Subject: picking line for flat packs

Hello,

We are a young company that rents packing equipment to contract packers. We need a guarded twin-cell delta picking line: two four-axis robots over one through belt, each laying packs on its own outfeed belt for a hand packer. The first three lines should be with users this autumn. After that we expect 40 a year.

The packs are flat and airtight, up to 150 mm square, 25 mm high and 1 kg. They arrive at any angle in a lane 300 mm wide, on a belt running at up to 20 m/min. The line must place 120 a minute, within 2 mm and 2 degrees. Each robot should cover a field 900 mm across and 200 mm high. Our feeder's belt is 430 mm wide with its top at 905 mm. The packing benches are at 866 mm.

A line gets 5.5 by 2.8 m of floor and 2.8 m of headroom. Many halls are upstairs. The goods lift is 2.4 m deep, 1.8 m wide and 2.4 m high, and takes 1,000 kg. Sites give us 400 V three-phase with neutral, 8 kW for the line, and air at 6 bar. The halls are dry, and machines are wiped down, not hosed. Sites run two shifts, and no roller bearing should need changing in the first 12,000 hours.

Packers stand right beside the robots. They want to see them work, and opening a door must stop them. Openings should keep to the distances of ISO 13857.

We can spend 90,000 euros to build a line. Our builder is a machine builder with a welding and machine shop. There is money for one mould or die, no more, and two fitters put each line up on site.

Kind regards

---

**1. What 120 packs a minute asks of one arm**

Each robot places one pack a second. From the far side of the belt to the outfeed is about 0.5 m. Allowing 0.35 s for each crossing, the tool accelerates at 4 × 0.5 / 0.35² = 16 m/s² and peaks near 2.9 m/s. With the pack, about 3 kg moves at the platform (estimate), so the force is 49 N.

**2. Arm lengths set by the field**

- The shoulders sit on a 150 mm radius at z 1,825. Upper arms are 350 mm, rods 850 mm and the wrist radius is 55 mm.
- This covers a cylinder 1,000 mm across and 250 mm high, which includes both belt heights. The shoulders use −35 to 82 degrees of their −40 to 90.
- With the arms level, the rods lean 31.6 degrees. If one arm takes the whole force, it needs 49 / tan 31.6° × 0.35 = 28 N m, plus 3 N m for its third of the weight. The inertia of arm and rotor comes on top.
- A 1 kW servo with a 31:1 planetary reducer gives 93 N m rated and 580 deg/s. The move needs about 290 deg/s. Both are catalogue items, which suits the autumn date.
- The reducer's own preloaded bearings carry the arm. Its middle plane lies only 12 mm from the output face.

**3. Turning the pack without carrying a motor**

A servo and reducer on the platform would weigh 1.31 + 1.05 = 2.4 kg, against about 1 kg for a whole centre shaft (estimate). They stand on the base instead, and a telescopic shaft with two universal joints takes the turn down.

- The field needs shaft lengths of 617 to 1,001 mm; the shaft runs from 601 to 1,049.
- Two pairs of 16 mm carbon tubes slide past each other in polymer bushes and carry the torque.
- Turning a 150 mm, 1 kg pack by 180 degrees in 0.35 s takes 0.00375 × 103 = 0.4 N m, against 7 rated.
- Play is 0.07/16 rad in the slide and 0.03/13.5 rad at each of four pin pairs: about 0.8 degrees in all. Wind-up adds about 0.1 (estimate).
- Vacuum enters through a standing collar with two O-rings, so no hose winds up. A 40 mm cup, 37 mm inside its lip, holds 1,075 × 0.08 = 86 N at 0.8 bar.

**4. Ball joints that come off by hand**

Threaded rod ends swing only about 15 degrees off their axis; these joints need 36. Hardened 420 stainless balls therefore run in open aluminium cups with acetal liners. Two springs hold each rod pair on. Each is stretched from 72 to 88 mm at 4.2 N/mm, so it pulls 67 N. In a crash the rods can let go, and a fitter snaps them back on by hand.

**5. Two frames, because of the lift**

One frame for both cells would be over 3.2 m long and would not enter the lift. Each cell gets its own, 1,600 × 1,500 × 2,150 mm. The main members are 20.3 m of 110 × 5 tube at 16 kg/m; with inner beams and braces a frame weighs about 370 kg.

Bolted aluminium profile needs no welding jig, but its many friction joints would see a force that reverses several times a second. Welded S235 tube wins, and costs less. Under 100 N at the roof, four posts held at both ends sway 0.015 mm; the levelling feet add to that.

The 50 mm slot between the frames is closed by 45 mm flat bars, which leave 5 mm.

**6. A long belt and two short ones**

- *Through belt.* Its ends lie outside the cells, so a plain end drive fits. Slotted profile rails come in two lengths of 2,085 mm, again for the lift. At full rate 25 kg of packs lie on it. With friction of 0.3, they and the belt need about 85 N; the gearmotor gives 5 / 0.033 = 150 N.
- *Outfeed belts.* A 64 mm drum at an end would widen the gap to bench or through belt. The drive sits under the bed, 295 mm in from its outer end, and 30 mm rollers turn the belt at the ends. At an estimated 690 N a strand, such a roller sags 0.19 mm.
- Jack screws tension and track all three belts.
- A measuring wheel 200 mm in circumference, with 2,000 pulses, reads the through belt to 0.1 mm. It rides on the rear edge, so goods and tool stay within 165 mm of the middle on that side.

**7. Seeing in, but not reaching in**

Doors and fixed panes are 12 mm polycarbonate without frames: clear, and only routed. Fixed panes close the outer walls from the lower rails to the doors, and at the infeed end up to the roof. Most of their gaps are 4 to 6 mm, but up to 16.5 mm stays open beside the side ties of the outfeed stands, and about 37 mm at each side under the outfeed beds.

Each outfeed belt has a clear tunnel with 118 mm over the belt. Its mouth is 1,060 mm from the place point, 950 mm from the robot's field and 860 mm from the nearest rod end with the tool at the field's edge. The standard asks 850. Gates leave 30 mm over the through belt for the 25 mm packs.

**8. One stop for both cells**

Below the doors the cells are open to each other along the belt, so any stop halts both. Coded switches watch each door pair above and below. Drives brake first; torque, contactor and holding brakes drop after 0.15 s.

Guard locking would add cost and delay every access, so it is left out. That makes stopping time critical. With 32 ms of switching and 83 ms of braking from 10 m/s (estimates), a hand at 1.6 m/s covers 184 mm. The tool's axis keeps 234 mm from the door pane, but the rod ends stand up to 90 mm in front of it, which leaves 144 mm. Within a 900 mm field it leaves 194. Ten millimetres won't carry an estimate: the doors need locking switches after all, which let go once the arms stand still.

**9. Cables out of the arms' way**

Each cabinet rolls in on casters. Its bundle runs along the floor, up inside the rear left post and under the roof trays to the drives. The vacuum hose meets one arm on its shoulder axis and is tied along arm and rod.

**How the pieces are made**

- Frames: tube sawn, windows milled, holes tapped, then welded and coated. The robot's four seats are bored after welding, because welding moves them.
- Trays, cabinets, belt beds and boxes: laser-cut and folded, with no tooling.
- Brackets, arms and platforms: milled 6061. Each arm's hub, eye and lattice are cut in one set-up, which keeps the two bores true to each other.
- Drums: tube, discs and shaft, turned and welded.
- Drive covers: 240 a year, rounded in both directions. They take the one mould, in 3 mm ABS with 1 to 3 degrees of draft. Window and vents are milled afterwards, so the mould needs no slides for them. It is ordered first.
- Bought: servos, reducers, gearmotors, bearings, belts, carbon tube, hinges, switches, cameras and cabinet devices.

**Assembly and service**

1. Level the frames, hang the end doors, set up the through conveyor's legs, slide its assembled top in from the outfeed end, and close the ends round it.
2. Slide in the outfeed conveyors from the front and dock them.
3. Build each robot base on the bench, hoist it by three M10 eye bolts, and fix it with four M16 screws.
4. Clamp on the centre shaft and the platform, then snap on the rods.
5. Fit trays, vision bar, lower panes and doors; roll in the cabinets and connect.

A 6 mm pin zeroes each shoulder. The centre shaft comes off with two hexagon keys. A release station inside the front door frees one brake at a time.

**Check against the brief**

| Target | Verdict |
|---|---|
| 120 packs a minute | To be tested; torque and speed worked only with arms level |
| 1 kg pack | Cup holds 86 N; grip at full rate to be tested |
| 2 mm, 2 degrees | To be tested; shaft play and wind-up about 0.9 degrees, before the reducer's backlash |
| Field 900 × 200 mm | Met by the outfeed-end robot: 1,000 × 250. **Missed** by the infeed-end robot, which has the same reach, but the belt encoder stands in its field behind the lane. The encoder must move between the two fields, which lie 1,650 − 1,000 = 650 mm apart |
| Pack size, 300 mm lane | Met: 30 mm under the gates, 165 mm to the encoder side |
| Belt at 20 m/min | Met: 26 (130 rpm on a 64 mm drum) |
| 430 mm belt, tops at 905 and 866 mm | Met: drawn at exactly these sizes, on levelling feet |
| Floor 5.5 × 2.8 m, headroom 2.8 m | Met with the doors shut: 4.91 × 2.45 m, 2.48 m high with stack light. Open rear doors and cabinet doors swing out beyond the 2.8 m: may they use the aisles? |
| Goods lift | Met: largest piece is a frame, 1,645 × 1,500 × 2,150 mm with its bars, and weighs about 370 kg |
| 400 V, 8 kW, air at 6 bar | Voltage and air met; motors total 7.1 kW of rated output and the two 24 V supplies 0.96, which passes 8 before losses. The draw of a working cycle is to be worked out and measured, and the drives' power capped to suit |
| Dry halls, wiped down | Served by coated or plated steel, stainless beds and sealed bearings |
| 12,000 h on roller bearings | To be tested; about 24,000 h for the end rollers at the estimated pull |
| Clear view; doors stop the robots | Panes are clear and doors are switched. Stopping time to be tested: by the estimate a hand stays 10 mm short of the rod ends in a 900 mm field, but could reach them at the edge of the full 1,000 mm, so the doors must get locks |
| ISO 13857 | Met through the outfeed tunnels, by only 10 mm at the rod ends. **Missed** at both ends of the through belt: a 30 mm slot asks 850 mm, and the infeed has about 230 to the robot's field and 140 to the rod ends. Every line needs a tunnel there, 850 − 140 = 710 mm long at the infeed and 850 − 220 = 630 at the outfeed, and a longer belt to run under both: past the gates it has only 684 and 444. The vision bar's view through the roof is to be worked out. The 140 mm under the lower rails and the 37 mm openings under the outfeed beds are to be assessed, but neither keeps 850 mm from the robots: the rails need skirts, and each bed a plate across its inside, slotted for the returning belt, because no strap reaches above that belt. Both are still to be sized. **Missed** at the roof too: over a 2,150 mm frame the standard asks 600 mm, and the elbows, rising in their open cut-outs, come within about 330. The cut-outs need raised covers. Gaps up to 6 mm ask 10 mm and keep over 100; the 16.5 mm slots ask 120 and keep over 400 |
| One mould or die | Met: the drive cover |
| 40 a year, first lines in autumn | Served by catalogue drives and untooled pieces; the mould is the date risk |
| Two fitters on site | To be tested; the frames need a pallet truck and the robot bases a hoist |
| 90,000 euros | Not costed: the parts list must be priced before release; served by welded tube, unframed panes and arms built round catalogue drives |

Other trade-offs: the shoulders have no hard stops and rely on the controller's limits. Each drive bracket must get buffered stops at −40 and 90 degrees, strong enough for an arm at full speed. The wear of acetal liners and polymer bushes over two shifts is still to be tested.

I have yet to draw these changes into the model that follows. Without the door locks, arm stops, tunnels, longer belt, skirts, bed plates and roof covers I can't release it; the encoder has to move before the first line ships.

design.py (build123d, millimetres) builds the pieces and their assembly, and ends with product, the parts list, where each made piece names the folder of its shop programs. Its other words: bodies: what moves as one, the first standing still; joins: how the copies of a body hold; joints: a tree, each at 0 in the pose drawn; stops: copies that meet at the end of a range; loops: pins that close a linkage; couples: gears, screws, belts and cables; springs: their two ends; cables: drawn only; order: each copy with the way it comes from, and how far; show: about six seconds of the product at work; yearly: how many are made in a year; spec: the ratings, loads, sizes and flows of such a product; drives: what moves each axis; tools: tool points with their payload. Part 1 of 6:

FILE: design.py
"""Twin-cell delta picking line: two guarded four-axis delta robots over a through belt, each with an outfeed belt and a control cabinet."""

import functools
import math

from build123d import *


# ------------------------------------------------------------------ Sizes: cell frame
CELL_W, CELL_D, CELL_H, CELL_PITCH = 1600, 1500, 2150, 1650
TUBE, TUBE_WALL, TUBE_R = 110, 5, 8
INNER, BRACE, LIGHT_WALL, LIGHT_R = 60, 50, 3, 5
ROOF_Z = CELL_H - TUBE
BAY_X, BAY_Y = CELL_W / 2 - TUBE, CELL_D / 2 - TUBE
POST_X, POST_Y, POST_FOOT = BAY_X + TUBE / 2, BAY_Y + TUBE / 2, 80
FOOT_PLATE = 16
RAIL_Z, BRACE_LEG = 195, 245
FILLER, FILLER_BACK = (45, 4), 96  # the flat bar that shuts the slot between the two frames, and its depth behind their faces
CROSS_Y, INNER_Y, INNER_X = -210, 190, 160
WELL_X, WELL_FRONT, WELL_REAR = INNER_X - INNER / 2, CROSS_Y + TUBE / 2, INNER_Y - INNER / 2
CORNER_WINDOW, WINDOW_R = 55, 6
CROSS_WINDOW_X, SIDE_WINDOW_Y, TRAY_WINDOW_Y, TRAY_WINDOW_Z = 370, -103, 592, 60
POST_WINDOW_Z, CABLE_WINDOW_Z, CABLE_WINDOW = 1315, (330, 1985), (64, 64)
PAD, PAD_T, PAD_RISE, SPACER_SEAT = 55, 12, 8, (30, 3)
PADS = [(sx * (WELL_X - PAD / 2), y) for sx in (-1, 1) for y in (WELL_FRONT + PAD / 2, WELL_REAR - PAD / 2)]
STOP_Z, STOP_SCREWS, STOP_DEPTH = 1520, (32, 48), 46
RELEASE_Y, RELEASE_Z, RELEASE_SIZE, RELEASE_SCREW = 24, 1390, (40, 180, 28), 80  # the brakes' hand release, inside the front right post's door
FRAME_SLOT, WASHER_T = (12, 5.5), 1  # for M5, in each piece that spans two posts of the welded frame
BAR_Z, MONITOR_Z, POST_HOLE = 1432, 1210, 25
POST_HOLE_Z = (MONITOR_Z - 35, MONITOR_Z + 35, BAR_Z, BAR_Z + 70, BAR_Z + 140, BAR_Z + 210)
LAMP_SCREW, LAMP_PLATE = 37, 4
BEAM_SPARES, POST_SPARES, RAIL_SPARES = ((213, 24), (273, 83), (443, 83), (614, 83)), (37, (1940, 1960, 1980)), (-545, 0, 545)  # spare fixing holes
CABLE_RING, CABLE_RINGS = (44, 95), ((0, INNER_Y, 90), (175, INNER_Y, 90), (-INNER_X, 90, 0), (-INNER_X, -120, 0))  # x, y and turn of each

# ------------------------------------------------------------------ Sizes: roof trays
TRAY_T, TRAY_SCREW_Z, TRAY_LIP, TRAY_WALL = 2, 16, 24, 42
TRAY_SHIM, TRAY_SLOT = 3, 10  # each tray is narrower than its welded bay, and is shimmed at one flange
TRAY_SEAM, FRONT_TRAY_SLOT = (-314, -310), (0, -320)
LANE, LANE_END = 210, 545  # the cut-outs through which the elbows rise
TRAY_HOLE, TRAY_HOLE_AT = 50, (210, 550)
HOSE_PORT, HOSE_HOLE = 14, (-545, 280)
FRONT_TRAY_Y, FRONT_TRAY_X = (-560, -345), (-300, 300)
MID_TRAY_X = (280, 600)
REAR_TRAY_X, REAR_TRAY_Y, REAR_WALL_X, REAR_WALL_SCREWS = (370, 640), (480,), 325, (370, 535, 640)
VALVE_AT, ROOF_RAIL_AT = (-625, 360), (-430, 370)
VALVE_SCREW, DIN_LENGTH, DIN_SCREW, IO_X, TERMINALS_X = 90, 280, 130, -64, 56

# ------------------------------------------------------------------ Sizes: guard doors
PANE = 12  # a push of 40 N bends an unframed leaf's free edge by less than its thickness
DOOR_GAP, MEETING_GAP, DOOR_TOP = 4, 6, ROOF_Z - 4
FRONT_DOOR_Z, REAR_DOOR_Z, END_DOOR_Z = 1025, 560, 1080
HINGE_Z, HINGE_LOW, HINGE_H = (1160, 1735), 650, 95
PIVOT_IN, PIVOT_OUT, PANE_BACK = 12, 6, 10  # the pivot from the post's inner and outer face; the pane behind the pivot
HINGE_WALL_SCREW, HINGE_PANE_SCREW, HINGE_SCREW_Z = 38, 40, 28
PULL_X, PULL_Z, PULL_CUT, PULL_SCREW = 100, 1532, (44, 100), 62
HANDLE_X, HANDLE_Z, HANDLE_PITCH = 88, 1165, 220
SWITCH_SCREW, SWITCH_BACK, SWITCH_SIZE, SWITCH_LEADS = 45, 30, (124, 24), 3
STRIKE_X, STRIKE_SCREW, LAP, LAP_Z, LAP_SCREWS = 24, 32, (72, 45, 4), 1148, (26, 12)
SILL, SILL_ACCESS, SILL_LEAD, LEAD_PORT = 30, 18, 34, 14  # the tube that carries the catch for the lower strikes bears a kneeling fitter
ANGLE_T, ANGLE_LEGS, ANGLE_SCREWS, GUARD_SCREW = 5, (38, 40), (16, 30), 26
GUARD_X, GUARD_SPLIT, GUARD_CLEAR = 718, 920, 6  # the fixed panes at the infeed end: their outer face, their joint, their gap round the conveyor
LOWER_GUARD_Z, UPPER_GUARD_Z = (400, 850), (960, 1735)  # their screws
GOODS_GAP, GATE_LAP = (30, 120), 36  # the least and the greatest opening over the belt
GUARD_BACK, RAIL_ANGLE = 14, 300  # the fixed panes under the doors: their inner face behind the frame's face; their angles from the middle of a lower rail
STRAP, STRAP_BOLTS, STRAP_Z = (412, 160), (100, 44), 722  # the strap that joins two half panes; its bolts from its middle; its height under a belt
OUTFEED_GATE, OUTFEED_LIFT, OUTFEED_BOLT_Z = 105, 35, 1010  # its height, and its travel under the end doors
TUNNEL_T, TUNNEL_MOUTH = 5, -1450  # the clear hood over each blue belt: its mouth keeps the distance of ISO 13857, table 4, from the platform
TUNNEL_SCREWS, TUNNEL_SLOT = (245, (-300, 0, 300)), (10, 4.5)  # across and along, from its middle

# ------------------------------------------------------------------ Sizes: delta robot
ARM_ANGLES = (60, 180, 300)
SHOULDER_R, SHOULDER_Z, UPPER_ARM, ROD, ROD_PITCH, WRIST_R = 150, 1825, 350, 850, 120, 55
ELBOW_R = SHOULDER_R + UPPER_ARM
ROD_LEAN = math.degrees(math.asin((ELBOW_R - WRIST_R) / ROD))
WRIST_Z = SHOULDER_Z - ROD * math.cos(math.radians(ROD_LEAN))
SHOULDER_RATIO, TURN_RATIO = 31, 10
BASE_Z, BASE_T, BASE_R, BASE_NOTCH, BASE_POCKET = 1915, 25, 225, (195, 44), (90, 15)
BASE_TOP = BASE_Z + BASE_T
LIFTING_R, HOSE_SIDE = 118, 85  # three M10 for eye bolts; the vacuum hose comes down beside the second shoulder
ARM_T, HUB_R, EYE_R, HUB_PILOT, HUB_CIRCLE, ARM_CHORD = 24, 42, 16, 31.5, 50, 6
HUB_RECESS, ZERO_PIN, HOSE_TIES = 6, 55, (132, 270)  # a 6 mm pin through the level arm into its bracket sets the encoder's zero
BRACKET_W, BRACKET_T, BRACKET_FACE, BRACKET_DROP, BRACKET_R = 130, 20, -25, 66, 60  # the round corner lets the centre shaft lean 39 degrees
BRACKET_SCREWS, BRACKET_DOWELS = (-52, -24, 52), (-38, 36)
REDUCER_PILOT, REDUCER_CIRCLE, REDUCER_FLANGE, REDUCER_BACK = 90, 109, 8, -125
COVER_SCREW, HANGER_SCREWS = 30, ((37, -56), (54, -56))
SERVO = dict(square=80, pilot=70, circle=90, shaft=19, length=165)  # 1 kW servo face
SMALL_SERVO = dict(square=60, pilot=50, circle=70, shaft=14, length=110)  # 400 W servo face
TURN_PILOT, TURN_CIRCLE, TURN_LENGTH = 40, 52, 80
HOOD_R, HOOD_FLAT, HOOD_SCREW_R, HOOD_WALL, HOOD_RING, HOOD_PORT, HOOD_TURN = 85, (110, 115), 72, 1.5, 5, 40, 120
BALL, BALL_PLAY, STUD_REACH, STUD_THREAD = 17, 0.06, 23, 13
STUD_NECK, STUD_CONE, STUD_COLLAR, STUD_FLATS, STUD_RELIEF = 6.5, 18, 13, 11, (6.2, 2.5)
CUP_R, LINER_R, LINER_PEG, LINER_LIP, CUP_COLLAR, CUP_STEM, SPRING_AT = 12.5, 10, 9, 1.5, 52, 30, 43
ROD_D, ROD_BORE = 16, 14
LUG = ROD_PITCH - 2 * STUD_REACH
ANCHOR_HOOK = 8  # from the rod to the middle of the spring's wire
ANCHOR_SEAT = ROD_D / 2 + ANCHOR_HOOK
PLATFORM_T, PLATFORM_BORE, CAP_CIRCLE = 20, 24, 46
COLLAR_D, COLLAR_H, COLLAR_BORE, COLLAR_FLAT, COLLAR_TURN = 56, 14, 19, 26.5, 240  # the vacuum's way into the spindle
COLLAR_ZERO = 105  # a 5 mm pin through the tool flange into the collar sets the fourth axis at 120 degrees
O_RING, SEAL_GROOVE, AIR_GROOVE, SEAL_PITCH = (16, 1.5), (16.5, 2), 3, 10  # the rings are squeezed from 1.5 to 1.25
NECK_GAP, CAP_GAP = 0.15, 0.3  # round the spindle in the collar, and under the rim of the bearing cap
SPINDLE_BEARING, DRUM_BEARING, IDLER_BEARING = (15, 32, 13), (15, 28, 7), (10, 26, 8)  # 3002, 6902, 6000
SEAT_GRIP, SEAT_PLAY, LEAD_IN = 0.01, 0.02, 0.5  # interference of a pressed outer ring (M7), and play of a sliding one (G7)
CLOSE_PLAY, AXLE_FLOAT = 0.01, 0.5  # a standing ring slides in the platform (H7) or on its axle (g6); a roller floats between its axle's shoulders
TOOL_CIRCLE, TOOL_PILOT, TOOL_FLANGE = 31.5, 20, (42, 8)  # ISO 9409-1-31.5-4-M5
YOKE_HUB, YOKE_THROAT, YOKE_GAP, YOKE_EAR, YOKE_WIDE, YOKE_BORE, YOKE_SEAT = 36, 22, 24, 5, 13, 14, 25
YOKE_REACH, YOKE_ROOT, YOKE_END, SHAFT_FLAT = YOKE_HUB + YOKE_THROAT, 4, 6, 6
TOP_JOINT_Z, LOW_JOINT_Z = BASE_Z + 3 - YOKE_REACH, WRIST_Z + PLATFORM_T / 2 + YOKE_REACH
HUB_CLAMP, HUB_CLAMP_SCREW, HUB_SLIT = (40, 24), 11, 1.2  # a clamp hub, across its round and its flats
SLIDE_D, SLIDE_BORE, SLIDE_PITCH, SLIDE_LENGTH, SLIDE_SEAT, FORK_BASE, HOLDER = 16, 12, 32, 515, 16, (56, 24), (60, 20)
BUSH_WALL, BUSH_GRIP, BUFFER, CROSS_PIN, CROSS_SEAT, PIN_GRIP = 1, 0.04, (14, 10), (5, 14), 7, 0.02
SLIDE_TURN = 45  # of the rods from their yoke's pins, so that the two inner yokes lie in one plane and the tool turns evenly
CAMERA_AT, HANGER_Z, RING_SCREW = (96, -139), 1720, 68

# ------------------------------------------------------------------ Sizes: conveyors
BELT_T, DRUM_D, DRUM_L, DRUM_SHAFT = 2, 64, 432, 20
BLUE_DRUM_L = 520
IDLER_D, IDLER_BORE, IDLER_L, SNUB_L, BRACKET_SHEET = 30, 20, 424, 520, 3
PULLEY_D, PULLEY_W, DRIVE_DROP, MOTOR_SCREW = 49.1, 26, 90, 36.8  # T10 pulleys of 16 teeth
PLATE_T, SEAT_DEPTH, MOTOR_HOLE, CROWN = 12, 7.5, 9, (0.5, 110)  # a drum floats by 1 and tapers at its ends; the motor slides to tension its belt
BLUE_TOP, BLUE_WIDE, BED_HALF, BED_T, BED_LOW = 866, 420, 265, 3, 788
BED_Y, BED_TOP, BED_SPARES = (-1555, -310), BLUE_TOP - BELT_T, (-378, (808, 846))
BLOCK_T, BLOCK_TAIL, BLOCK_SCREWS, BLOCK_Z = 44, -96, (-22, -52, -82), 828
FIXED_SCREWS, SLIDING_SCREWS, TAKE_UP = BLOCK_SCREWS[:2], BLOCK_SCREWS[1:], (-2, 14)  # the inner blocks are fixed; the outer ones slide this far
TAKE_UP_LUG, LUG_AT, LUG_SCREW, JACK_STOP, JACK_TIP = (15, 32, 20), (11, 835), 10, (15, 20, 15), -12  # along the belt, high and thick; places from the bed's end
DOCK_LEGS, DOCK_HIGH, DOCK_NUT = (85, 62), 66, 36  # the angles that tie a blue conveyor to the white one
NOSE_ROLLERS = ((53, BED_TOP - IDLER_D / 2), (25, 816))  # beyond the bed's end, and height
GUARD_AT, GUARD_Z = 48, 803
DRUM_AT, SNUB_AT, NIP_GUARD = (-1260, 713), (25, 771), (50, -42, 67)  # the guard's wall, lip and top from the drum
DRIVE_SCREWS, COVER_POSTS, COVER_POST, DEEP_POST = (70, 826), ((-85, 0), (85, 0)), 33, 70
DRIVE_BOX, BOX_GAP, BOX_WINDOW_Z = (310, 566, 856), 4, 817  # width, lowest and highest z; from its outside to the plate that shuts it
LEG, LEG_WALL, LEG_Y, LEG_FOOT, LEG_PLUG = 45, 2, (-1390, -505), 120, 12
LEG_X, LEG_TOP = BED_HALF - LEG / 2, BED_LOW
TIE, TIE_Z, CLEAT_SCREWS, NUT_STRIP, LEG_SPARES = 40, (335, 690), (805, 840), 6, (675, 740)
WHITE_TOP, WHITE_WIDE, WHITE_HALF, WHITE_ENDS = 905, 430, 222, (-2045, 2205)
SECTION, SLOT_PITCH, CORE = (30, 60), 30, 6.8
WHITE_Z = WHITE_TOP - BELT_T - DRUM_D / 2
RAIL_GAP = 40
RAIL_LENGTH = (WHITE_ENDS[1] - WHITE_ENDS[0]) / 2 - RAIL_GAP
RAIL_JOINT = sum(WHITE_ENDS) / 2
WHITE_BED_SCREWS, ADAPTER_T, ADAPTER_SINK = 800, 15, 5
STANDS = ((-1790, 300), (-640, 300), (960, 130), (1850, 130))  # x of each pair of legs, and height of its cross rail
STAND_Z, STAND_SCREW_Z = (70, 790), 720
TOP_RAIL_Z, GUSSET, GUSSET_T, GUSSET_SCREW = STAND_Z[1] - SECTION[0] / 2, 60, 5, 33
RETURN_Z = WHITE_Z - DRUM_D / 2 - BELT_T - IDLER_D / 2  # the rollers under the belt's return run
TROUGH_W, TROUGH_GAP = 60, 3  # the guard round each of them, and its gap under the belt
STAND_STUD, LEG_BOLT_Z = (-150, LEG_Y[1] + TIE / 2, TIE_Z[0]), 420  # the conveyors' earth points
END_SCREW, END_REACH, GUIDES = 90, 150, ((-1470, -1), (-110, -1), (-1490, 1), (-105, 1), (1265, 1), (1945, 1))
JACK_AT, JACK_BLOCK, JACK_AXIS, JACK_LENGTH = 168, (20, 56, 18), 8, 45  # a screw behind each drum plate gives 17 to tension and track the belt
ENCODER_X, ENCODER_PLATE, WHEEL_D, WHEEL_Y = 510, 4, 63.66, (176, 190)  # the wheel is 200 round; goods and tool keep 165 from the belt's middle on its side
ENCODER_ARM, ENCODER_LIFT = 80, 20  # the arm's length, and the angle by which it can rise against its spring

# ------------------------------------------------------------------ Sizes: vision bar and operator's station
BAR, BAR_WALL = 55, 3
LIGHT_Y, LIGHT_Z, BAR_CAMERA_Y = (-22, 400), 1250, 178
CLAMP_W, CLAMP_CAP, CLAMP_SCREWS, SLIDE_T, SLIDE_TOPS = 80, (108, 10), (22, 36), 6, (100, 178)
STATION_TURN, SCREEN_AT, ARM_ELBOW = 6, (232, 245), (205, 55)  # from the foot of the post's outer face
SCREEN, SCREEN_Z, SCREEN_TILT = (555, 335, 24), 1235, 5
KEYBOARD, KEYBOARD_T, KEYBOARD_AT, KEYBOARD_SCREWS = (230, 490), 4, (575, 175, 1000), ((-60, -100), (60, -100))

# ------------------------------------------------------------------ Sizes: control cabinet
CABINETS = {"A": (-2122, -1368), "B": (2063, -1354)}  # middle of the front face
CAB_W, CAB_D, CAB_UPPER_D, CAB_FLAT, CAB_T = 696, 652, 386, 126, 2
CAB_Z = (80, 712, 1195, 1360)  # floor, step, top of the front, top
STILE, CAB_DOOR_T, CAB_DOOR_DEEP, CAB_GAP = 26, 1.5, 14, 2.5
CAB_OPENINGS = ((96, 680), (734, 1167))
FAN_WINDOW, FAN_SCREW = 90, 52.5
LOWER_FANS, UPPER_FAN = [(y, z) for y in (104, 548) for z in (233, 500)], (104, 1048)
ISOLATOR_AT, ISOLATOR_SCREW, KNOCKOUTS = (104, 625), 24, ((270, 130), (400, 130))  # both sides are pierced for the isolator
ISOLATOR, RESET_AT, RESET_DEPTH = (60, 70, 60), (60, 960), 44  # the isolator stands on the left side
CASTERS = [(x, y) for x in (-308, 308) for y in (45, CAB_D - 55)]
CAB_HINGE_IN, LATCH_X, LATCH_Z, LATCH_TONGUE, LATCH_SCREW, LATCH_PLATE = 90, 266, (383, 947), 30, 38, 4
PANEL_T, PANEL_POSTS, PANEL_Z, PANEL_HALF = 6, (284, 271), 388, (296, 283)
SERVO_DRIVE_X, SERVO_DRIVE_Z, INVERTER_X, DEVICE_SCREW = (-240, -160, -80, 0), 555, (85, 168), 82  # 50 of free air under the drives, 65 over them
CAB_RAILS = ((-140, 290), (-150, 147), (145, 290))  # 20 of free air under the power supply, 40 over it
SUPPLY_X, CONTROLLER_X, RELAY_X, ROW_X, PROTECTOR_X, CONTACTOR_X, BREAKER_X = -100, 5, 100, 61, -116, -62, 52  # along their rails
RESISTOR_X, FILTER_AT = 262, (185, 147)
DUCT_X, DUCT_Z, DUCT_LENGTH, DUCT_SCREW = -50, (400, 200), 460, 200  # the ducts end short of the resistor
BOARD_AT, BOARD_SIZE, BOARD_SCREWS, BOARD_LIFT = (42, 147), (90, 60, 1.6), (40, 25), 8
BRAKE_PLUGS, BOARD_INLETS = [(x, 22) for x in (-14, 7, 28)], {"supply": (-38, 4), "drives": (-38, -9), "relay": (-38, 15), "release": (0, -24)}
COMPUTER_AT, COMPUTER_SCREW = (60, 200), 125
FLOOR_PORT, CABLE_PORT = (-170, 300), 100
MAINS, POWER, MOTOR, SIGNAL, LEAD, EARTH, GRID = 13, 10, 8, 6, 5, 4, 14  # cables' diameters, and their pitch in a bundle
ENTRY_SLOTS = {MAINS: [(2.2, 1.2)], POWER: [(1, 0), (0, 1), (-1, 0), (0, -1), (1, 1)], MOTOR: [(2, 0), (-2, 0)], EARTH: [(1.5, -1), (0.5, -2), (-0.7, -2)],
               SIGNAL: [(0, 0), (-1, 1), (1, -1), (0.5, 0.5), (-0.5, 0.5), (-0.5, -0.5), (0.5, -0.5)], LEAD: [(-2, 1), (-1, 2), (0, 2), (1, 2), (-2.5, -1), (-3, 0), (3, 0)]}
STUD_HIGH, SHELL_STUDS, DOOR_STUD, FRAME_STUD = 18, ((-270, 420), (-270, 220)), (-230, 45), (-330, RAIL_Z)  # earth studs
EARTH_LOOP = 50  # the height of the slack loop in each cabinet door's earth lead
PENDANT, PENDANT_AT, PENDANT_NOTCH = (320, 195, 45), (-140, 37), (124, 22, 10)  # the notch for the cable: x, width, and height of its floor

# ------------------------------------------------------------------ Materials, finishes and shared features
STEEL, SHEET, STAINLESS, ALU, PROFILE = "mild steel S235", "steel DC01", "stainless steel 304", "aluminium 6061-T6", "aluminium 6063-T6"
WHITE, GREY, CREAM, BLACK, ANODISED = "#f4f4f4 paint", "#6f7072 paint", "#e9e7cd paint", "#1e1e20 paint", "black anodised"
PITCH = {3: 0.5, 4: 0.7, 5: 0.8, 6: 1, 8: 1.25, 9.7: 0.907, 10: 1.5, 12: 1.75, 16: 2, 22: 1.5}  # 9.7: G1/8
UP, DOWN, RIGHT, LEFT, BACK, FRONT = (0, 0, 1), (0, 0, -1), (1, 0, 0), (-1, 0, 0), (0, 1, 0), (0, -1, 0)
ON = (Align.CENTER, Align.CENTER, Align.MIN)
CUT = Mode.SUBTRACT
PIECES, HOLES, drawing = {}, {}, []


def piece(name, **facts):
    """Enters a piece in the parts list, and keeps its table of holes and threads."""
    def enter(build):
        @functools.cache
        @functools.wraps(build)
        def make():
            drawing.append(HOLES.setdefault(name, []))
            shape = build()
            shape.holes = drawing.pop()
            return shape
        make.title = name
        PIECES[name] = facts
        return make
    return enter


def made(name, material, finish=None, **more):
    return piece(name, folder=name.lower().replace(" ", "_").replace("-", "_"), material=material, finish=finish or material, **more)


def bought(name, sold_as, finish=None, grams=None, **more):
    return piece(name, bought=sold_as, **{k: v for k, v in dict(finish=finish, grams=grams).items() if v}, **more)


def holes(points, way, d, depth, kind="drill", blind=False):
    """Round holes: "drill", "ream", "bore", "sink" (flat-bottomed), "cut" (by laser) or "tap", which is drawn at its major diameter."""
    with Locations([Plane(p, z_dir=way) for p in points]):
        Cylinder(d / 2, depth, align=ON, mode=CUT)
        if blind and kind == "tap":
            Cylinder((d - PITCH[d]) / 2, depth + 3 * PITCH[d], align=ON, mode=CUT)
    drawing[-1] += [dict(at=tuple(p), way=tuple(way), d=d, depth=depth, kind=kind, blind=blind) for p in points]


def sunk_holes(points, way, d, depth):
    """Clearance holes, countersunk for the screw M d."""
    holes(points, way, 1.1 * d, depth)
    for p, h in zip(points, drawing[-1][-len(points):]):
        h["countersink"] = SUNK_HEAD * d
        turned([(0, 0), (SUNK_HEAD * d / 2, 0), (0, SUNK_HEAD * d / 2)], Plane(p, z_dir=way), CUT)


def lead_ins(points, way, d):
    """A chamfer at the mouth of each bore of diameter d."""
    for p in points:
        turned([(0, 0), (d / 2 + LEAD_IN, 0), (d / 2 - LEAD_IN, 2 * LEAD_IN), (0, 2 * LEAD_IN)], Plane(p, z_dir=way), CUT)
    drawing[-1] += [dict(at=tuple(p), way=tuple(way), d=d, depth=LEAD_IN, kind="lead", blind=True, countersink=d + 2 * LEAD_IN) for p in points]


def slots(points, way, along, length, wide, depth):
    """Laser-cut slots with round ends."""
    extrude([oblong(-length / 2, length / 2, -wide / 2, wide / 2, wide / 2, Plane(p, x_dir=along, z_dir=way)) for p in points], depth, mode=CUT)


def thread(at, way, d, length):
    """An outside thread, left plain at its major diameter."""
    drawing[-1].append(dict(at=at, way=way, d=d, depth=length, kind="thread", blind=False))


def outline(corners, plane=Plane.XY):
    """A face from corners (u, v), or (u, v, radius) where they are rounded."""
    spots, path = [Vector(*c[:2]) for c in corners], []
    for k, c in enumerate(corners):
        p, a, b = spots[k], (spots[k - 1] - spots[k]).normalized(), (spots[(k + 1) % len(spots)] - spots[k]).normalized()
        half, r = math.radians(a.get_angle(b)) / 2, c[2] if len(c) > 2 else 0
        path.append((p + a * (r / math.tan(half)), p + (a + b).normalized() * (r / math.sin(half) - r), p + b * (r / math.tan(half))) if r else (p,))
    edges = []
    for here, after in zip(path, path[1:] + path[:1]):
        edges += [Edge.make_three_point_arc(*here)] if len(here) > 1 else []
        edges += [Edge.make_line(here[-1], after[0])] if (after[0] - here[-1]).length > 1e-6 else []
    face = Face(Wire(edges))
    return plane * (face if face.normal_at().Z > 0 else -face)


def oblong(u0, u1, v0, v1, r=0, plane=Plane.XY):
    return outline([(u0, v0, r), (u1, v0, r), (u1, v1, r), (u0, v1, r)], plane)


def bent(path, t, plane):
    """The section of a folded sheet that lies to the left of the path; the inside radius of each bend is t."""
    spots = [Vector(*p) for p in path]
    lefts = [Vector(0, 0, 1).cross(b - a).normalized() for a, b in zip(spots, spots[1:])]
    near, far = [], []
    for p, a, b in zip(spots, lefts[:1] + lefts, lefts + lefts[-1:]):
        q, turn = p + (a + b) * (t / (1 + a.dot(b))), a.cross(b).Z
        near.append((p.X, p.Y, 0 if abs(turn) < 1e-6 else 2 * t if turn > 0 else t))
        far.append((q.X, q.Y, 0 if abs(turn) < 1e-6 else t if turn > 0 else 2 * t))
    return outline(near + far[::-1], plane)


def flange(a, b, height, t):
    """A flange folded up from a sheet that lies on z = 0, to the left of its outer edge a to b."""
    edge = Vector(*b) - Vector(*a)
    inward = Vector(0, 0, 1).cross(edge).normalized()
    extrude(bent([(0, height), (0, 0), (3 * t, 0)], t, Plane(a, x_dir=inward, z_dir=edge)), edge.length)


def turned(corners, at=Plane.XY, mode=Mode.ADD):
    """A body of revolution about the plane's z from corners (r, z)."""
    revolve(at * outline(corners, Plane.XZ), Axis(at.origin, at.z_dir), mode=mode)


def block(x, y, z, r=0, mode=Mode.ADD):
    """A block between the given limits, with upright edges of radius r."""
    extrude(oblong(*sorted(x), *sorted(y), r, Plane.XY.offset(min(z))), abs(z[1] - z[0]), mode=mode)


def rod(at, way, d, length, mode=Mode.ADD):
    with Locations(Plane(at, z_dir=way)):
        Cylinder(d / 2, length, align=ON, mode=mode)


def tube(side, wall, r, length, plane):
    """Square tube from the plane along its z."""
    half = side / 2
    extrude(oblong(-half, half, -half, half, r, plane) - oblong(wall - half, half - wall, wall - half, half - wall, r - wall, plane), length)


def window(at, way, size, depth, r=WINDOW_R):
    """A milled window, size[0] along the first axis that lies in its face."""
    plane = Plane(at, x_dir=BACK if abs(way[0]) else RIGHT, z_dir=way)
    extrude(oblong(-size[0] / 2, size[0] / 2, -size[1] / 2, size[1] / 2, r, plane), depth, mode=CUT)
    drawing[-1].append(dict(at=at, way=way, size=size, depth=depth, r=r, kind="window"))


def ring(count, diameter, start=0):
    return [(diameter / 2 * math.cos(a), diameter / 2 * math.sin(a)) for a in (math.radians(start + 360 * k / count) for k in range(count))]


def corners(u, v):
    return [(-u, -v), (u, -v), (u, v), (-u, v)]


def spin(point, degrees):
    return tuple(Vector(*point).rotate(Axis.Z, degrees))


def aim(at, z, x=None):
    return Plane(at, x_dir=x, z_dir=z).location


# ------------------------------------------------------------------ Standard parts
CAP_HEAD = {3: 5.5, 4: 7, 5: 8.5, 6: 10, 8: 13, 16: 24}
BUTTON_HEAD = {3: (5.7, 1.65), 4: (7.6, 2.2), 5: (9.5, 2.75), 6: (10.5, 3.3), 8: (14, 4.4)}
SUNK_HEAD = 2.24
KEY = {3: 2.5, 4: 3, 5: 4, 6: 5, 8: 6, 16: 14}


def socket(top, key, depth):
    extrude(outline(ring(6, key / math.cos(math.pi / 6)), Plane.XY.offset(top)), -depth, mode=CUT)


def shank(d, length):
    return [(0, -length), (d / 2, -length), (d / 2, 0)]


@functools.cache
def cap_screw(d, length):
    @bought(f"Cap screw M{d}x{length}", f"ISO4762 M{d}x{length}")
    def make():
        with BuildPart() as part:
            turned([*shank(d, length), (CAP_HEAD[d] / 2, 0), (CAP_HEAD[d] / 2, d), (0, d)])
            socket(d, KEY[d], 0.55 * d)
        return part.part
    return make


@functools.cache
def button_screw(d, length):
    @bought(f"Button screw M{d}x{length}", f"ISO7380 M{d}x{length}")
    def make():
        across, high = BUTTON_HEAD[d]
        with BuildPart() as part:
            turned([*shank(d, length), (across / 2, 0), (across / 2, 0.15 * high), (0.4 * d, high), (0, high)])
            socket(high, 0.6 * d, 0.55 * high)
        return part.part
    return make


@functools.cache
def sunk_screw(d, length):
    @bought(f"Sunk screw M{d}x{length}", f"ISO10642 M{d}x{length}")
    def make():
        with BuildPart() as part:
            turned([(0, -length), (d / 2, -length), (d / 2, (d - SUNK_HEAD * d) / 2), (SUNK_HEAD * d / 2, 0), (0, 0)])
            socket(0, 0.6 * d, 0.4 * d)
        return part.part
    return make


@bought("Flange screw", "flanged button screw ISO 7380-2 M6 x 20", "zinc steel", 6, material="steel C45")
def make_flange_screw():
    with BuildPart() as part:
        turned([*shank(6, 20), (6.8, 0), (6.8, 1.2), (5, 1.2), (2.4, 3.3), (0, 3.3)])
        socket(3.3, 4, 2)
        thread((0, 0, -20), UP, 6, 20)
    return part.part


@bought("One-way screw", "one-way security screw M4 x 20", "zinc steel", 2.5, material="steel C45")
def make_one_way_screw():
    with BuildPart() as part:
        turned([*shank(4, 20), (4, 0), (4, 1), (2.5, 2.4), (0, 2.4)])
        block((-4, 4), (-0.5, 0.5), (1.2, 2.4), mode=CUT)
        thread((0, 0, -20), UP, 4, 20)
    return part.part


@bought("Jack screw", f"ISO4017 M6x{JACK_LENGTH}")
def make_jack_screw():
    with BuildPart() as part:
        turned([*shank(6, JACK_LENGTH), (0, 0)])
        extrude(outline(ring(6, 10 / math.cos(math.pi / 6), 30)), 4)
    return part.part


@bought("Washer M4", "ISO7089 M4")
def make_washer_m4():
    with BuildPart() as part:
        turned([(2.15, 0), (4.5, 0), (4.5, 0.8), (2.15, 0.8)])
    return part.part


@bought("Washer M5", "ISO7089 M5")
def make_washer_m5():
    with BuildPart() as part:
        turned([(2.65, 0), (5, 0), (5, WASHER_T), (2.65, WASHER_T)])
    return part.part


@bought("Washer M6", "ISO7089 M6")
def make_washer_m6():
    with BuildPart() as part:
        turned([(3.2, 0), (6, 0), (6, 1.6), (3.2, 1.6)])
    return part.part


@bought("O-ring", "ORING 16x1.5")
def make_o_ring():
    with BuildPart() as part:
        Torus(sum(O_RING) / 2, O_RING[1] / 2)
    return part.part


@functools.cache
def set_screw(d, length):
    @bought(f"Set screw M{d}x{length}", f"ISO4026 M{d}x{length}")
    def make():
        with BuildPart() as part:
            turned([*shank(d, length), (0, 0)])
            socket(0, d / 2, 0.45 * d)
        return part.part
    return make


@functools.cache
def dowel(d, length):
    @bought(f"Dowel {d}x{length}", f"ISO2338 {d}x{length}")
    def make():
        with BuildPart() as part:
            Cylinder(d / 2, length, align=ON)
            chamfer(part.edges().filter_by(GeomType.CIRCLE), 0.1 * d)
        return part.part
    return make


@functools.cache
def bearing(number, size, rows=1):
    """The inner and the outer ring of a sealed ball bearing. Only the ring that turns is pressed; that takes 0.004 to 0.008 of the clearance."""
    bore, outside, width = size
    race, ball = bore / 2 + 0.16 * (outside - bore), 0.18 * (outside - bore)
    kind = f"deep groove ball bearing {number}-2RS C3" if rows == 1 else f"double-row angular contact ball bearing {number}-2RS"

    def one(which, seat, gap, share):
        grams = round(share * (outside ** 2 - bore ** 2) * width / 240, 1)
        row = [(race + gap, 0), (race + gap, (width - ball) / 2 - gap), (race + ball / 2 + gap, (width - ball) / 2 - gap)]

        @bought(f"Bearing {number} {which} ring", f"{kind}, {bore} x {outside} x {width}", "steel", grams, material="bearing steel 100Cr6")
        def make():
            with BuildPart() as part:
                turned([(seat / 2, 0), *row, *[(r, width - z) for r, z in row[::-1]], (seat / 2, width)])
            return part.part
        return make
    return one("inner", bore, 0, 0.45), one("outer", outside, 0.05, 0.55)


def hex_nut(d, flats, high):
    @bought(f"Nut M{d}", f"ISO4032 M{d}")
    def make():
        with BuildPart() as part:
            extrude(outline(ring(6, flats / math.cos(math.pi / 6))), high)
            rod((0, 0, 0), UP, d, high, CUT)
        return part.part
    return make


make_nut_m4, make_nut_m5, make_nut_m6 = hex_nut(4, 7, 3.2), hex_nut(5, 8, 4.7), hex_nut(6, 10, 5.2)
make_nut_m12, make_nut_m16 = hex_nut(12, 18, 10.8), hex_nut(16, 24, 14.8)


def levelling_foot(d, across, high, length):
    with BuildPart() as part:
        turned([(0, 0), (across / 2, 0), (across / 2, high, 4), (d, high + 2), (0.7 * d, high + 14), (d / 2, high + 14), (d / 2, length), (0, length)])
        thread((0, 0, length), DOWN, d, length - high - 16)
    return part.part


# ------------------------------------------------------------------ Cell frame
def guard_heights(low):
    """The heights of the angles that carry a fixed pane under a door whose lower edge is at low."""
    return [z for z in LOWER_GUARD_Z if z < low]


def post(front=False, right=False):
    """A post about its own axis, at its height over the floor. The faces toward the cell are +x and +y on the left posts."""
    half, inward = TUBE / 2, (-1 if right else 1, -1 if right and not front else 1)
    with BuildPart() as part:
        tube(TUBE, TUBE_WALL, TUBE_R, ROOF_Z - POST_FOOT, Plane.XY.offset(POST_FOOT))
        offset = HINGE_WALL_SCREW - PIVOT_OUT - half
        heights = [z + dz for z in (HINGE_LOW, *HINGE_Z) for dz in (-HINGE_SCREW_Z, HINGE_SCREW_Z)]
        holes([(inward[0] * half, inward[1] * offset, z) for z in heights], (-inward[0], 0, 0), 5, TUBE_WALL, "tap")
        holes([(inward[0] * offset, inward[1] * half, z) for z in heights], (0, -inward[1], 0), 5, TUBE_WALL, "tap")
        sills = [(FRONT_DOOR_Z if front else REAR_DOOR_Z,), ()] if right else [(FRONT_DOOR_Z, END_DOOR_Z), (END_DOOR_Z, REAR_DOOR_Z)]
        for k, lows in enumerate(sills):  # the sills' screws, and a hole for the lower switch's lead
            on_face = lambda back, z: (inward[0] * (back - half if k else half), inward[1] * (half if k else back - half), z)
            way = (0, -inward[1], 0) if k else (-inward[0], 0, 0)
            for low in lows:
                holes([on_face(SWITCH_BACK, low - DOOR_GAP - SILL - u) for u in ANGLE_SCREWS], way, 5, TUBE_WALL, "tap")
            if lows:  # the angles of the fixed pane under the sill
                holes([on_face(GUARD_BACK + u, z) for u in ANGLE_SCREWS for z in guard_heights(max(lows))], way, 5, TUBE_WALL, "tap")
            if lows and not front:
                holes([on_face(half, lows[0])], way, LEAD_PORT, TUBE_WALL)
        if front or not right:
            holes([(inward[0] * POST_SPARES[0], -half, z) for z in POST_SPARES[1]], BACK, 4, TUBE_WALL, "tap")
        if right:
            holes([(half, y, z) for y in (-POST_HOLE, POST_HOLE) for z in POST_HOLE_Z], LEFT, 5, TUBE_WALL, "tap")
            holes([(GUARD_X + u - POST_X, inward[1] * half, z) for u in ANGLE_SCREWS for z in LOWER_GUARD_Z + UPPER_GUARD_Z], (0, -inward[1], 0), 5, TUBE_WALL, "tap")
        if right and front:
            window((0, -half, STOP_Z), BACK, (36, 36), TUBE_WALL)
            holes([(x, -half, STOP_Z + z) for x, z in corners(*STOP_SCREWS)], BACK, 4, TUBE_WALL, "tap")
            holes([(-half, RELEASE_Y, RELEASE_Z + v) for v in both([RELEASE_SCREW])], RIGHT, 4, TUBE_WALL, "tap")
            holes([(-half, RELEASE_Y, RELEASE_Z)], RIGHT, LEAD_PORT, TUBE_WALL)
        if right and not front:
            window((half, 0, POST_WINDOW_Z), LEFT, (60, 65), TUBE_WALL)
        else:
            for z in CABLE_WINDOW_Z:
                window((0, half, z), FRONT, CABLE_WINDOW, TUBE_WALL)
    return part.part


@made("Left post", STEEL, WHITE)
def make_left_post():
    return post()


@made("Front right post", STEEL, WHITE)
def make_front_right_post():
    return post(front=True, right=True)


@made("Rear right post", STEEL, WHITE)
def make_rear_right_post():
    return post(right=True)


def roof_beam(length, top_window, tray_screws, switch=True, tray_window=None, spares=()):
    """A mitred beam of the roof ring, along x, with its inner face toward +y."""
    half, end = TUBE / 2, length / 2
    with BuildPart() as part:
        tube(TUBE, TUBE_WALL, TUBE_R, length, Plane.YZ.offset(-end))
        for s in (-1, 1):
            extrude(outline([(s * end, -half), (s * end, half), (s * (end - TUBE), half)]), TUBE, both=True, mode=CUT)
            for z in (-1, 1):
                window((s * (end - half), 0, z * half), (0, 0, -z), (CORNER_WINDOW, CORNER_WINDOW), TUBE_WALL)
        window((top_window[0], 0, half), DOWN, (top_window[1], 50), TUBE_WALL)
        holes([(s * (end - half - LAMP_SCREW), -LAMP_SCREW, half) for s in (-1, 1)], DOWN, 4, TUBE_WALL, "tap")
        holes([(x, half, TRAY_SCREW_Z - half) for x in tray_screws], FRONT, 5, TUBE_WALL, "tap")
        if switch:
            holes([(s * SWITCH_SCREW, SWITCH_BACK - half, -half) for s in (-1, 1)], UP, 4, TUBE_WALL, "tap")
            holes([(0, SWITCH_BACK - half, -half)], UP, 14, TUBE_WALL)  # for the switch's two leads
        for x, z in spares:
            holes([(s * x, half, z - half) for s in (-1, 1)], FRONT, 5, TUBE_WALL, "tap")
        if tray_window:
            window((tray_window, half, TRAY_WINDOW_Z - half), FRONT, CABLE_WINDOW, TUBE_WALL)
    return part.part


def both(values):
    return [s * v for s in (-1, 1) for v in values]


@made("Front roof beam", STEEL, WHITE)
def make_front_roof_beam():
    return roof_beam(CELL_W, (0, 85), FRONT_TRAY_X)


@made("Rear roof beam", STEEL, WHITE)
def make_rear_roof_beam():
    return roof_beam(CELL_W, (0, 85), both(REAR_WALL_SCREWS), spares=BEAM_SPARES)


@made("Left roof beam", STEEL, WHITE)
def make_left_roof_beam():
    return roof_beam(CELL_D, (-SIDE_WINDOW_Y, 205), [-y for y in FRONT_TRAY_Y], tray_window=-TRAY_WINDOW_Y)


@made("Right roof beam", STEEL, WHITE)
def make_right_roof_beam():
    return roof_beam(CELL_D, (SIDE_WINDOW_Y, 205), FRONT_TRAY_Y, switch=False)


@made("Cross beam", STEEL, WHITE)
def make_cross_beam():
    with BuildPart() as part:
        tube(TUBE, TUBE_WALL, TUBE_R, 2 * BAY_X, Plane.YZ.offset(-BAY_X))
        for x in both([CROSS_WINDOW_X]):
            window((x, 0, TUBE / 2), DOWN, (150, 50), TUBE_WALL)
        holes([(x, TUBE / 2, TRAY_SCREW_Z - TUBE / 2) for x in both(MID_TRAY_X)], FRONT, 5, TUBE_WALL, "tap")
    return part.part


def inner_beam(length, front=(), rear=()):
    with BuildPart() as part:
        tube(INNER, TUBE_WALL, TUBE_R, length, Plane.YZ.offset(-length / 2))
        for side, places in ((-1, front), (1, rear)):
            if places:
                holes([(x, side * INNER / 2, TRAY_SCREW_Z - INNER / 2) for x in places], (0, -side, 0), 5, TUBE_WALL, "tap")
    return part.part


REAR_BAY = (INNER_Y + INNER / 2, BAY_Y)


@made("Long inner beam", STEEL, WHITE)
def make_long_inner_beam():
    return inner_beam(2 * BAY_X, both(MID_TRAY_X), both(REAR_TRAY_X))


@made("Short inner beam", STEEL, WHITE)
def make_short_inner_beam():
    return inner_beam(WELL_REAR - WELL_FRONT)


@made("Rear inner beam", STEEL, WHITE)
def make_rear_inner_beam():
    places = [y - sum(REAR_BAY) / 2 for y in REAR_TRAY_Y]
    return inner_beam(REAR_BAY[1] - REAR_BAY[0], places, places)


BRACE_LENGTH = BRACE_LEG * math.sqrt(2)


@made("Knee brace", STEEL, WHITE)
def make_knee_brace():
    half, end = BRACE / 2, BRACE_LENGTH / 2
    with BuildPart() as part:
        tube(BRACE, LIGHT_WALL, LIGHT_R, BRACE_LENGTH, Plane.YZ.offset(-end))
        for s in (-1, 1):
            extrude(outline([(s * end, -half), (s * end, half), (s * (end - BRACE), half)]), BRACE, both=True, mode=CUT)
    return part.part


def lower_rail(length, spares=()):
    """Along x, with its outer face toward -y."""
    with BuildPart() as part:
        tube(TUBE, TUBE_WALL, TUBE_R, length, Plane.YZ.offset(-length / 2))
        holes([(0, 0, -TUBE / 2)], UP, 8, TUBE_WALL)  # vent for welding
        holes([(x, GUARD_BACK + u - TUBE / 2, TUBE / 2) for x in both([RAIL_ANGLE]) for u in ANGLE_SCREWS], DOWN, 5, TUBE_WALL, "tap")  # for a fixed pane's angles
        for x in spares:
            holes([(x, 0, TUBE / 2)], DOWN, 8, TUBE_WALL, "tap")
    return part.part


@made("Long lower rail", STEEL, WHITE)
def make_long_lower_rail():
    return lower_rail(2 * BAY_X, RAIL_SPARES)


@made("Side lower rail", STEEL, WHITE)
def make_side_lower_rail():
    return lower_rail(2 * BAY_Y)


FILLER_Y, FILLER_TOP = CELL_D / 2 - FILLER_BACK - FILLER[1], CELL_H - FILLER_BACK


def filler(length):
    """Flat bar along z. Its edge is welded to the first frame, and it ends so near the second that no finger passes."""
    with BuildPart() as part:
        Box(*FILLER, length, align=ON)
    return part.part


@made("Post filler", STEEL, WHITE)
def make_post_filler():
    return filler(FILLER_TOP - POST_FOOT)


@made("Roof filler", STEEL, WHITE)
def make_roof_filler():
    return filler(2 * FILLER_Y)


@made("Foot plate", STEEL, WHITE)
def make_foot_plate():
    with BuildPart() as part:
        block(both([TUBE / 2]), both([TUBE / 2]), (0, FOOT_PLATE), TUBE_R)
        holes([(0, 0, FOOT_PLATE)], DOWN, 16, FOOT_PLATE, "tap")
    return part.part

@made("Robot pad", STEEL, WHITE)
def make_robot_pad():
    with BuildPart() as part:
        block(both([PAD / 2]), both([PAD / 2]), (0, PAD_T), 6)
        holes([(0, 0, 0)], UP, 17.5, PAD_T)
        holes([(0, 0, 0)], UP, *SPACER_SEAT, "bore", blind=True)  # the four are bored in one set-up of the welded frame
        lead_ins([(0, 0, 0)], UP, SPACER_SEAT[0])
    return part.part


@bought("Cable ring", f"weld-on cable ring {CABLE_RING[0]} x {CABLE_RING[1]}, of flat 20 x 3", WHITE, 105, material=STEEL)
def make_cable_ring():
    half, deep = CABLE_RING[0] / 2, CABLE_RING[1]
    with BuildPart() as part:
        extrude(bent([(-half, 0), (-half, -deep), (half, -deep), (half, 0)], 3, Plane.XZ), 10, both=True)
    return part.part


@bought("Machine foot", "levelling foot M16 x 150, base 90", "stainless steel", 620, material=STAINLESS)
def make_machine_foot():
    return levelling_foot(16, 90, 22, 160)


# ------------------------------------------------------------------ Robot base and shoulder drives
# Pieces of a shoulder are drawn about its axis: x points out along the level arm, the drive lies toward -y.
BRACKET_BACK, BRACKET_TOP = BRACKET_FACE - BRACKET_T, BASE_Z - SHOULDER_Z
BRACKET_MID = BRACKET_FACE - BRACKET_T / 2
TURN_Z = BASE_TOP - BASE_POCKET[1]
REDUCER_SCREWS = ring(8, REDUCER_CIRCLE, 22.5)
HUB_DOWEL, *HUB_SCREWS = ring(8, HUB_CIRCLE, 180)  # ISO 9409-1-50-7-M6


def on_arms(points, z):
    return [spin((x, y, z), a) for a in ARM_ANGLES for x, y in points]


@made("Base plate", STEEL, BLACK)
def make_base_plate():
    with BuildPart() as part:
        Cylinder(BASE_R, BASE_T, align=ON)
        for a in ARM_ANGLES:
            extrude(oblong(BASE_NOTCH[0], BASE_R + 30, -BASE_NOTCH[1] / 2, BASE_NOTCH[1] / 2, 12, Plane.XY.rotated((0, 0, a))), BASE_T, mode=CUT)
        holes([(0, 0, BASE_T)], DOWN, *BASE_POCKET, "sink")
        holes([(0, 0, BASE_T)], DOWN, TURN_PILOT, BASE_T, "bore")
        holes([(x, y, 0) for x, y in ring(4, TURN_CIRCLE)], UP, 5.5, BASE_T - BASE_POCKET[1])
        holes([(x, y, BASE_T) for x, y in PADS], DOWN, 16, BASE_T, "tap")
        holes([(x, y, BASE_T) for x, y in PADS], DOWN, *SPACER_SEAT, "bore", blind=True)
        lead_ins([(x, y, BASE_T) for x, y in PADS], DOWN, SPACER_SEAT[0])
        holes(on_arms([(LIFTING_R, 0)], BASE_T), DOWN, 10, BASE_T, "tap")
        holes([spin((SHOULDER_R, HOSE_SIDE, BASE_T), ARM_ANGLES[1])], DOWN, 10, BASE_T)
        holes(on_arms([(SHOULDER_R + x, BRACKET_MID) for x in BRACKET_SCREWS], BASE_T), DOWN, 9, BASE_T)
        holes(on_arms([(SHOULDER_R + x, BRACKET_MID) for x in BRACKET_DOWELS], BASE_T), DOWN, 6, BASE_T, "ream")
        holes(on_arms([(HOOD_SCREW_R, 0)], BASE_T), DOWN, 4.5, BASE_T)
    return part.part


@made("Base spacer", ALU, ANODISED)
def make_base_spacer():
    spigot, long = SPACER_SEAT[0] / 2 - 0.025, SPACER_SEAT[1] + 1
    high, end = ROOF_Z + PAD_RISE - BASE_TOP + 2 * SPACER_SEAT[1], [(0, 0), (spigot - 0.5, 0), (spigot, 0.5), (spigot, long), (16, long + 1)]
    with BuildPart() as part:
        turned(end + [(r, high - z) for r, z in end[::-1]])
        holes([(0, 0, high)], DOWN, 17.5, high)
    return part.part


@made("Drive bracket", ALU, ANODISED)
def make_drive_bracket():
    half = BRACKET_W / 2
    with BuildPart() as part:
        extrude(outline([(-half, BRACKET_TOP), (-half, -BRACKET_DROP, BRACKET_R), (half, -BRACKET_DROP, 12), (half, BRACKET_TOP)], Plane.XZ.offset(-BRACKET_FACE)), BRACKET_T)
        holes([(0, BRACKET_BACK, 0)], BACK, REDUCER_PILOT, BRACKET_T, "bore")
        lead_ins([(0, BRACKET_BACK, 0)], BACK, REDUCER_PILOT)
        holes([(x, BRACKET_BACK, z) for x, z in REDUCER_SCREWS], BACK, 5, BRACKET_T, "tap")
        holes([(ZERO_PIN, BRACKET_BACK, 0)], BACK, 6, BRACKET_T, "ream")
        holes([(x, BRACKET_BACK, z) for x, z in HANGER_SCREWS], BACK, 5, BRACKET_T, "tap")
        for s in (-1, 1):
            holes([(s * half, BRACKET_MID, COVER_SCREW)], (-s, 0, 0), 4, 10, "tap", blind=True)
        holes([(x, BRACKET_MID, BRACKET_TOP) for x in BRACKET_SCREWS], DOWN, 8, 18, "tap", blind=True)
        holes([(x, BRACKET_MID, BRACKET_TOP) for x in BRACKET_DOWELS], DOWN, 6, 10, "ream", blind=True)
    return part.part


# A servo is drawn with its flange face on z = 0 and its shaft toward +z.
def servo_housing(square, pilot, circle, shaft, length):
    half, screws = square / 2, ring(4, circle, 45)
    with BuildPart() as part:
        block((-half, half), (-half, half), (-length + 45, 0), 5)
        for x, y in screws:
            block((x * 0.8, x * 1.4), (y * 0.8, y * 1.4), (-length, -8), mode=CUT)
        rod((0, 0, 0), UP, pilot, 3)
        block((-12, 12), (half, half + 14), (-length + 50, -length + 74), 3)  # power socket
        rod((0, 0, 3), DOWN, shaft + 1.1, length, CUT)
        rod((0, 0, -18), DOWN, 0.56 * square, length - 77, CUT)
        holes([(x, y, 0) for x, y in screws], DOWN, 5.5, 8)
    return part.part


def servo_rotor(square, shaft, length, **_):
    journal, magnet = shaft / 2 + 0.5, 0.28 * square - 0.6
    with BuildPart() as part:
        turned([(0, 30), (shaft / 2 - 0.5, 30), (shaft / 2, 29.5), (shaft / 2, 3), (journal, 3), (journal, -18.05), (magnet, -18.05), (magnet, 58.95 - length), (journal, 58.95 - length), (journal, 45 - length), (6, 45 - length), (6, 12 - length), (0, 12 - length)])
    return part.part


def servo_encoder(square, length, high, **_):
    with BuildPart() as part:
        turned([(0, -length), (0.42 * square, -length, 5), (0.42 * square, high - length), (6.1, high - length), (6.1, 10 - length), (0, 10 - length)])
        block((-9, 9), (0.36 * square, square / 2 + 10), (4 - length, 20 - length), 2)  # encoder socket
    return part.part


SHOULDER_SERVO = "AC servo motor 1 kW 400 V, 3.18 N m, 3000 rpm, with 24 V holding brake and batteryless multi-turn absolute encoder"
TURN_SERVO = "AC servo motor 400 W 400 V, 1.27 N m, 3000 rpm, with batteryless multi-turn absolute encoder"
SHOULDER_REDUCER = "planetary reducer 31:1, size 90, flange output ISO 9409-1-50 on preloaded bearings, with seals"
TURN_REDUCER = "planetary reducer 10:1, size 60, shaft output"


@bought("Shoulder stator", SHOULDER_SERVO, "#222224 paint", 2300)
def make_shoulder_stator():
    return servo_housing(**SERVO)


@bought("Shoulder rotor", SHOULDER_SERVO, "steel", 900)
def make_shoulder_rotor():
    return servo_rotor(**SERVO)


@bought("Shoulder brake", SHOULDER_SERVO, "steel", 650)
def make_shoulder_brake():
    with BuildPart() as part:
        turned([(6.1, 23), (0.45 * SERVO["square"], 23), (0.45 * SERVO["square"], 45), (6.1, 45)], Plane.XY.offset(-SERVO["length"]))
    return part.part


@bought("Shoulder encoder", SHOULDER_SERVO, "black plastic", 150)
def make_shoulder_encoder():
    return servo_encoder(high=23, **SERVO)


@bought("Turn stator", TURN_SERVO, "#222224 paint", 850)
def make_turn_stator():
    return servo_housing(**SMALL_SERVO)


@bought("Turn rotor", TURN_SERVO, "steel", 330)
def make_turn_rotor():
    return servo_rotor(**SMALL_SERVO)


@bought("Turn encoder", TURN_SERVO, "black plastic", 130)
def make_turn_encoder():
    return servo_encoder(high=45, **SMALL_SERVO)


# A reducer is drawn with its motor face on z = 0 and its output toward +z.
CLAMP_SCREW = (4, 5, 17)
OUTPUT_Z, FLANGE_Z = -ARM_T / 2 - REDUCER_BACK, BRACKET_BACK - REDUCER_BACK


def motor_adapter(square, pilot, circle, shaft, **_):
    block(both([square / 2]), both([square / 2]), (0, 30), 5)
    rod((0, 0, 0), UP, pilot + 0.04, 4, CUT)
    rod((0, 0, 0), UP, shaft + 24.2, 30, CUT)
    rod((shaft / 2 + CLAMP_SCREW[0], 0, CLAMP_SCREW[2]), BACK, 8, square, CUT)
    holes([(x, y, 0) for x, y in ring(4, circle, 45)], UP, 5, 14, "tap")


def sun_shaft(shaft, top):
    with BuildPart() as part:
        turned([(shaft / 2, 6), (shaft / 2 + 12, 6), (shaft / 2 + 12, 29.95), (shaft / 2 + 3, 29.95), (shaft / 2 + 3, 36), (6, 36), (6, top), (0, top), (0, 31), (shaft / 2, 31)])
        block((0, shaft), (-0.75, 0.75), (6, 30), mode=CUT)  # slit of the clamping hub
        x, y, z = shaft / 2 + CLAMP_SCREW[0], *CLAMP_SCREW[1:]
        rod((x, y, z), BACK, 7.6, 20, CUT)
        rod((x, 0, z), BACK, 4.5, y, CUT)
        holes([(x, -0.75, z)], FRONT, 4, 18, "tap")
    return part.part


@bought("Shoulder reducer housing", SHOULDER_REDUCER, "steel", 2700)
def make_shoulder_reducer_housing():
    r, flange_top = REDUCER_PILOT / 2 - 0.01, FLANGE_Z
    with BuildPart() as part:
        turned([(13, 30), (r, 30), (r, flange_top - REDUCER_FLANGE), (59, flange_top - REDUCER_FLANGE), (59, flange_top), (r, flange_top), (r, OUTPUT_Z - 7), (r - 1, OUTPUT_Z - 6), (31.55, OUTPUT_Z - 6), (31.55, 92), (37, 92), (37, 52), (6.1, 52), (6.1, 37), (13, 37)])
        motor_adapter(**SERVO)
        holes([(x, y, flange_top) for x, y in REDUCER_SCREWS], DOWN, 5.5, REDUCER_FLANGE)
    return part.part


@bought("Shoulder reducer output", SHOULDER_REDUCER, "steel", 1500)
def make_shoulder_reducer_output():
    with BuildPart() as part:
        turned([(6.5, 52.05), (36.95, 52.05), (36.95, 91.95), (31.5, 91.95), (31.5, OUTPUT_Z), (0, OUTPUT_Z), (0, 76), (6.5, 76)])
        holes([(0, 0, OUTPUT_Z)], DOWN, HUB_PILOT, HUB_RECESS, "bore", blind=True)
        lead_ins([(0, 0, OUTPUT_Z)], DOWN, HUB_PILOT)
        holes([(x, y, OUTPUT_Z) for x, y in HUB_SCREWS], DOWN, 6, 14, "tap")
        holes([(*HUB_DOWEL, OUTPUT_Z)], DOWN, 6, 8, "ream")
    return part.part


@bought("Shoulder reducer input", SHOULDER_REDUCER, "steel", 200)
def make_shoulder_reducer_input():
    return sun_shaft(SERVO["shaft"], 75)


@bought("Turn reducer housing", TURN_REDUCER, "aluminium", 700)
def make_turn_reducer_housing():
    with BuildPart() as part:
        turned([(10.5, 30), (30, 30), (30, TURN_LENGTH), (TURN_PILOT / 2 - 0.01, TURN_LENGTH), (TURN_PILOT / 2 - 0.01, TURN_LENGTH + 3), (8.55, TURN_LENGTH + 3), (8.55, 64), (22, 64), (22, 44), (6.1, 44), (6.1, 37), (10.5, 37)])
        motor_adapter(**SMALL_SERVO)
        holes([(x, y, TURN_LENGTH) for x, y in ring(4, TURN_CIRCLE)], DOWN, 5, 12, "tap")
    return part.part


@bought("Turn reducer output", TURN_REDUCER, "steel", 260)
def make_turn_reducer_output():
    collar = TURN_LENGTH + TURN_Z - TOP_JOINT_Z - YOKE_REACH
    tip, r = collar + YOKE_SEAT - 1, YOKE_BORE / 2 - 0.01
    with BuildPart() as part:
        turned([(6.5, 44.05), (21.95, 44.05), (21.95, 63.95), (8.5, 63.95), (8.5, collar), (r, collar), (r, tip - 0.5), (r - 0.5, tip), (0, tip), (0, 58), (6.5, 58)])
        block((SHAFT_FLAT, 8), (-5, 5), (collar + 8, tip), mode=CUT)
        holes([(0, 0, tip)], DOWN, 5, 12, "tap")
    return part.part


@bought("Turn reducer input", TURN_REDUCER, "steel", 90)
def make_turn_reducer_input():
    return sun_shaft(SMALL_SERVO["shaft"], 57)


# The drive cover's sections at its ears and at its closed end: y, half width, lowest z, highest z, corner radius below, above.
COVER_ROWS = ((BRACKET_FACE - 2, 68.4, -67, 81, BRACKET_R, 14), (-315, 63.4, -62, 67, 56, 40))
COVER_WALL, COVER_NOSE, COVER_EAR = 3, 30, (-4, 56)
COVER_WINDOW, COVER_WINDOW_Y, VENT, VENT_Y = (70, 215), -185, (70, 12), range(-255, -100, 22)
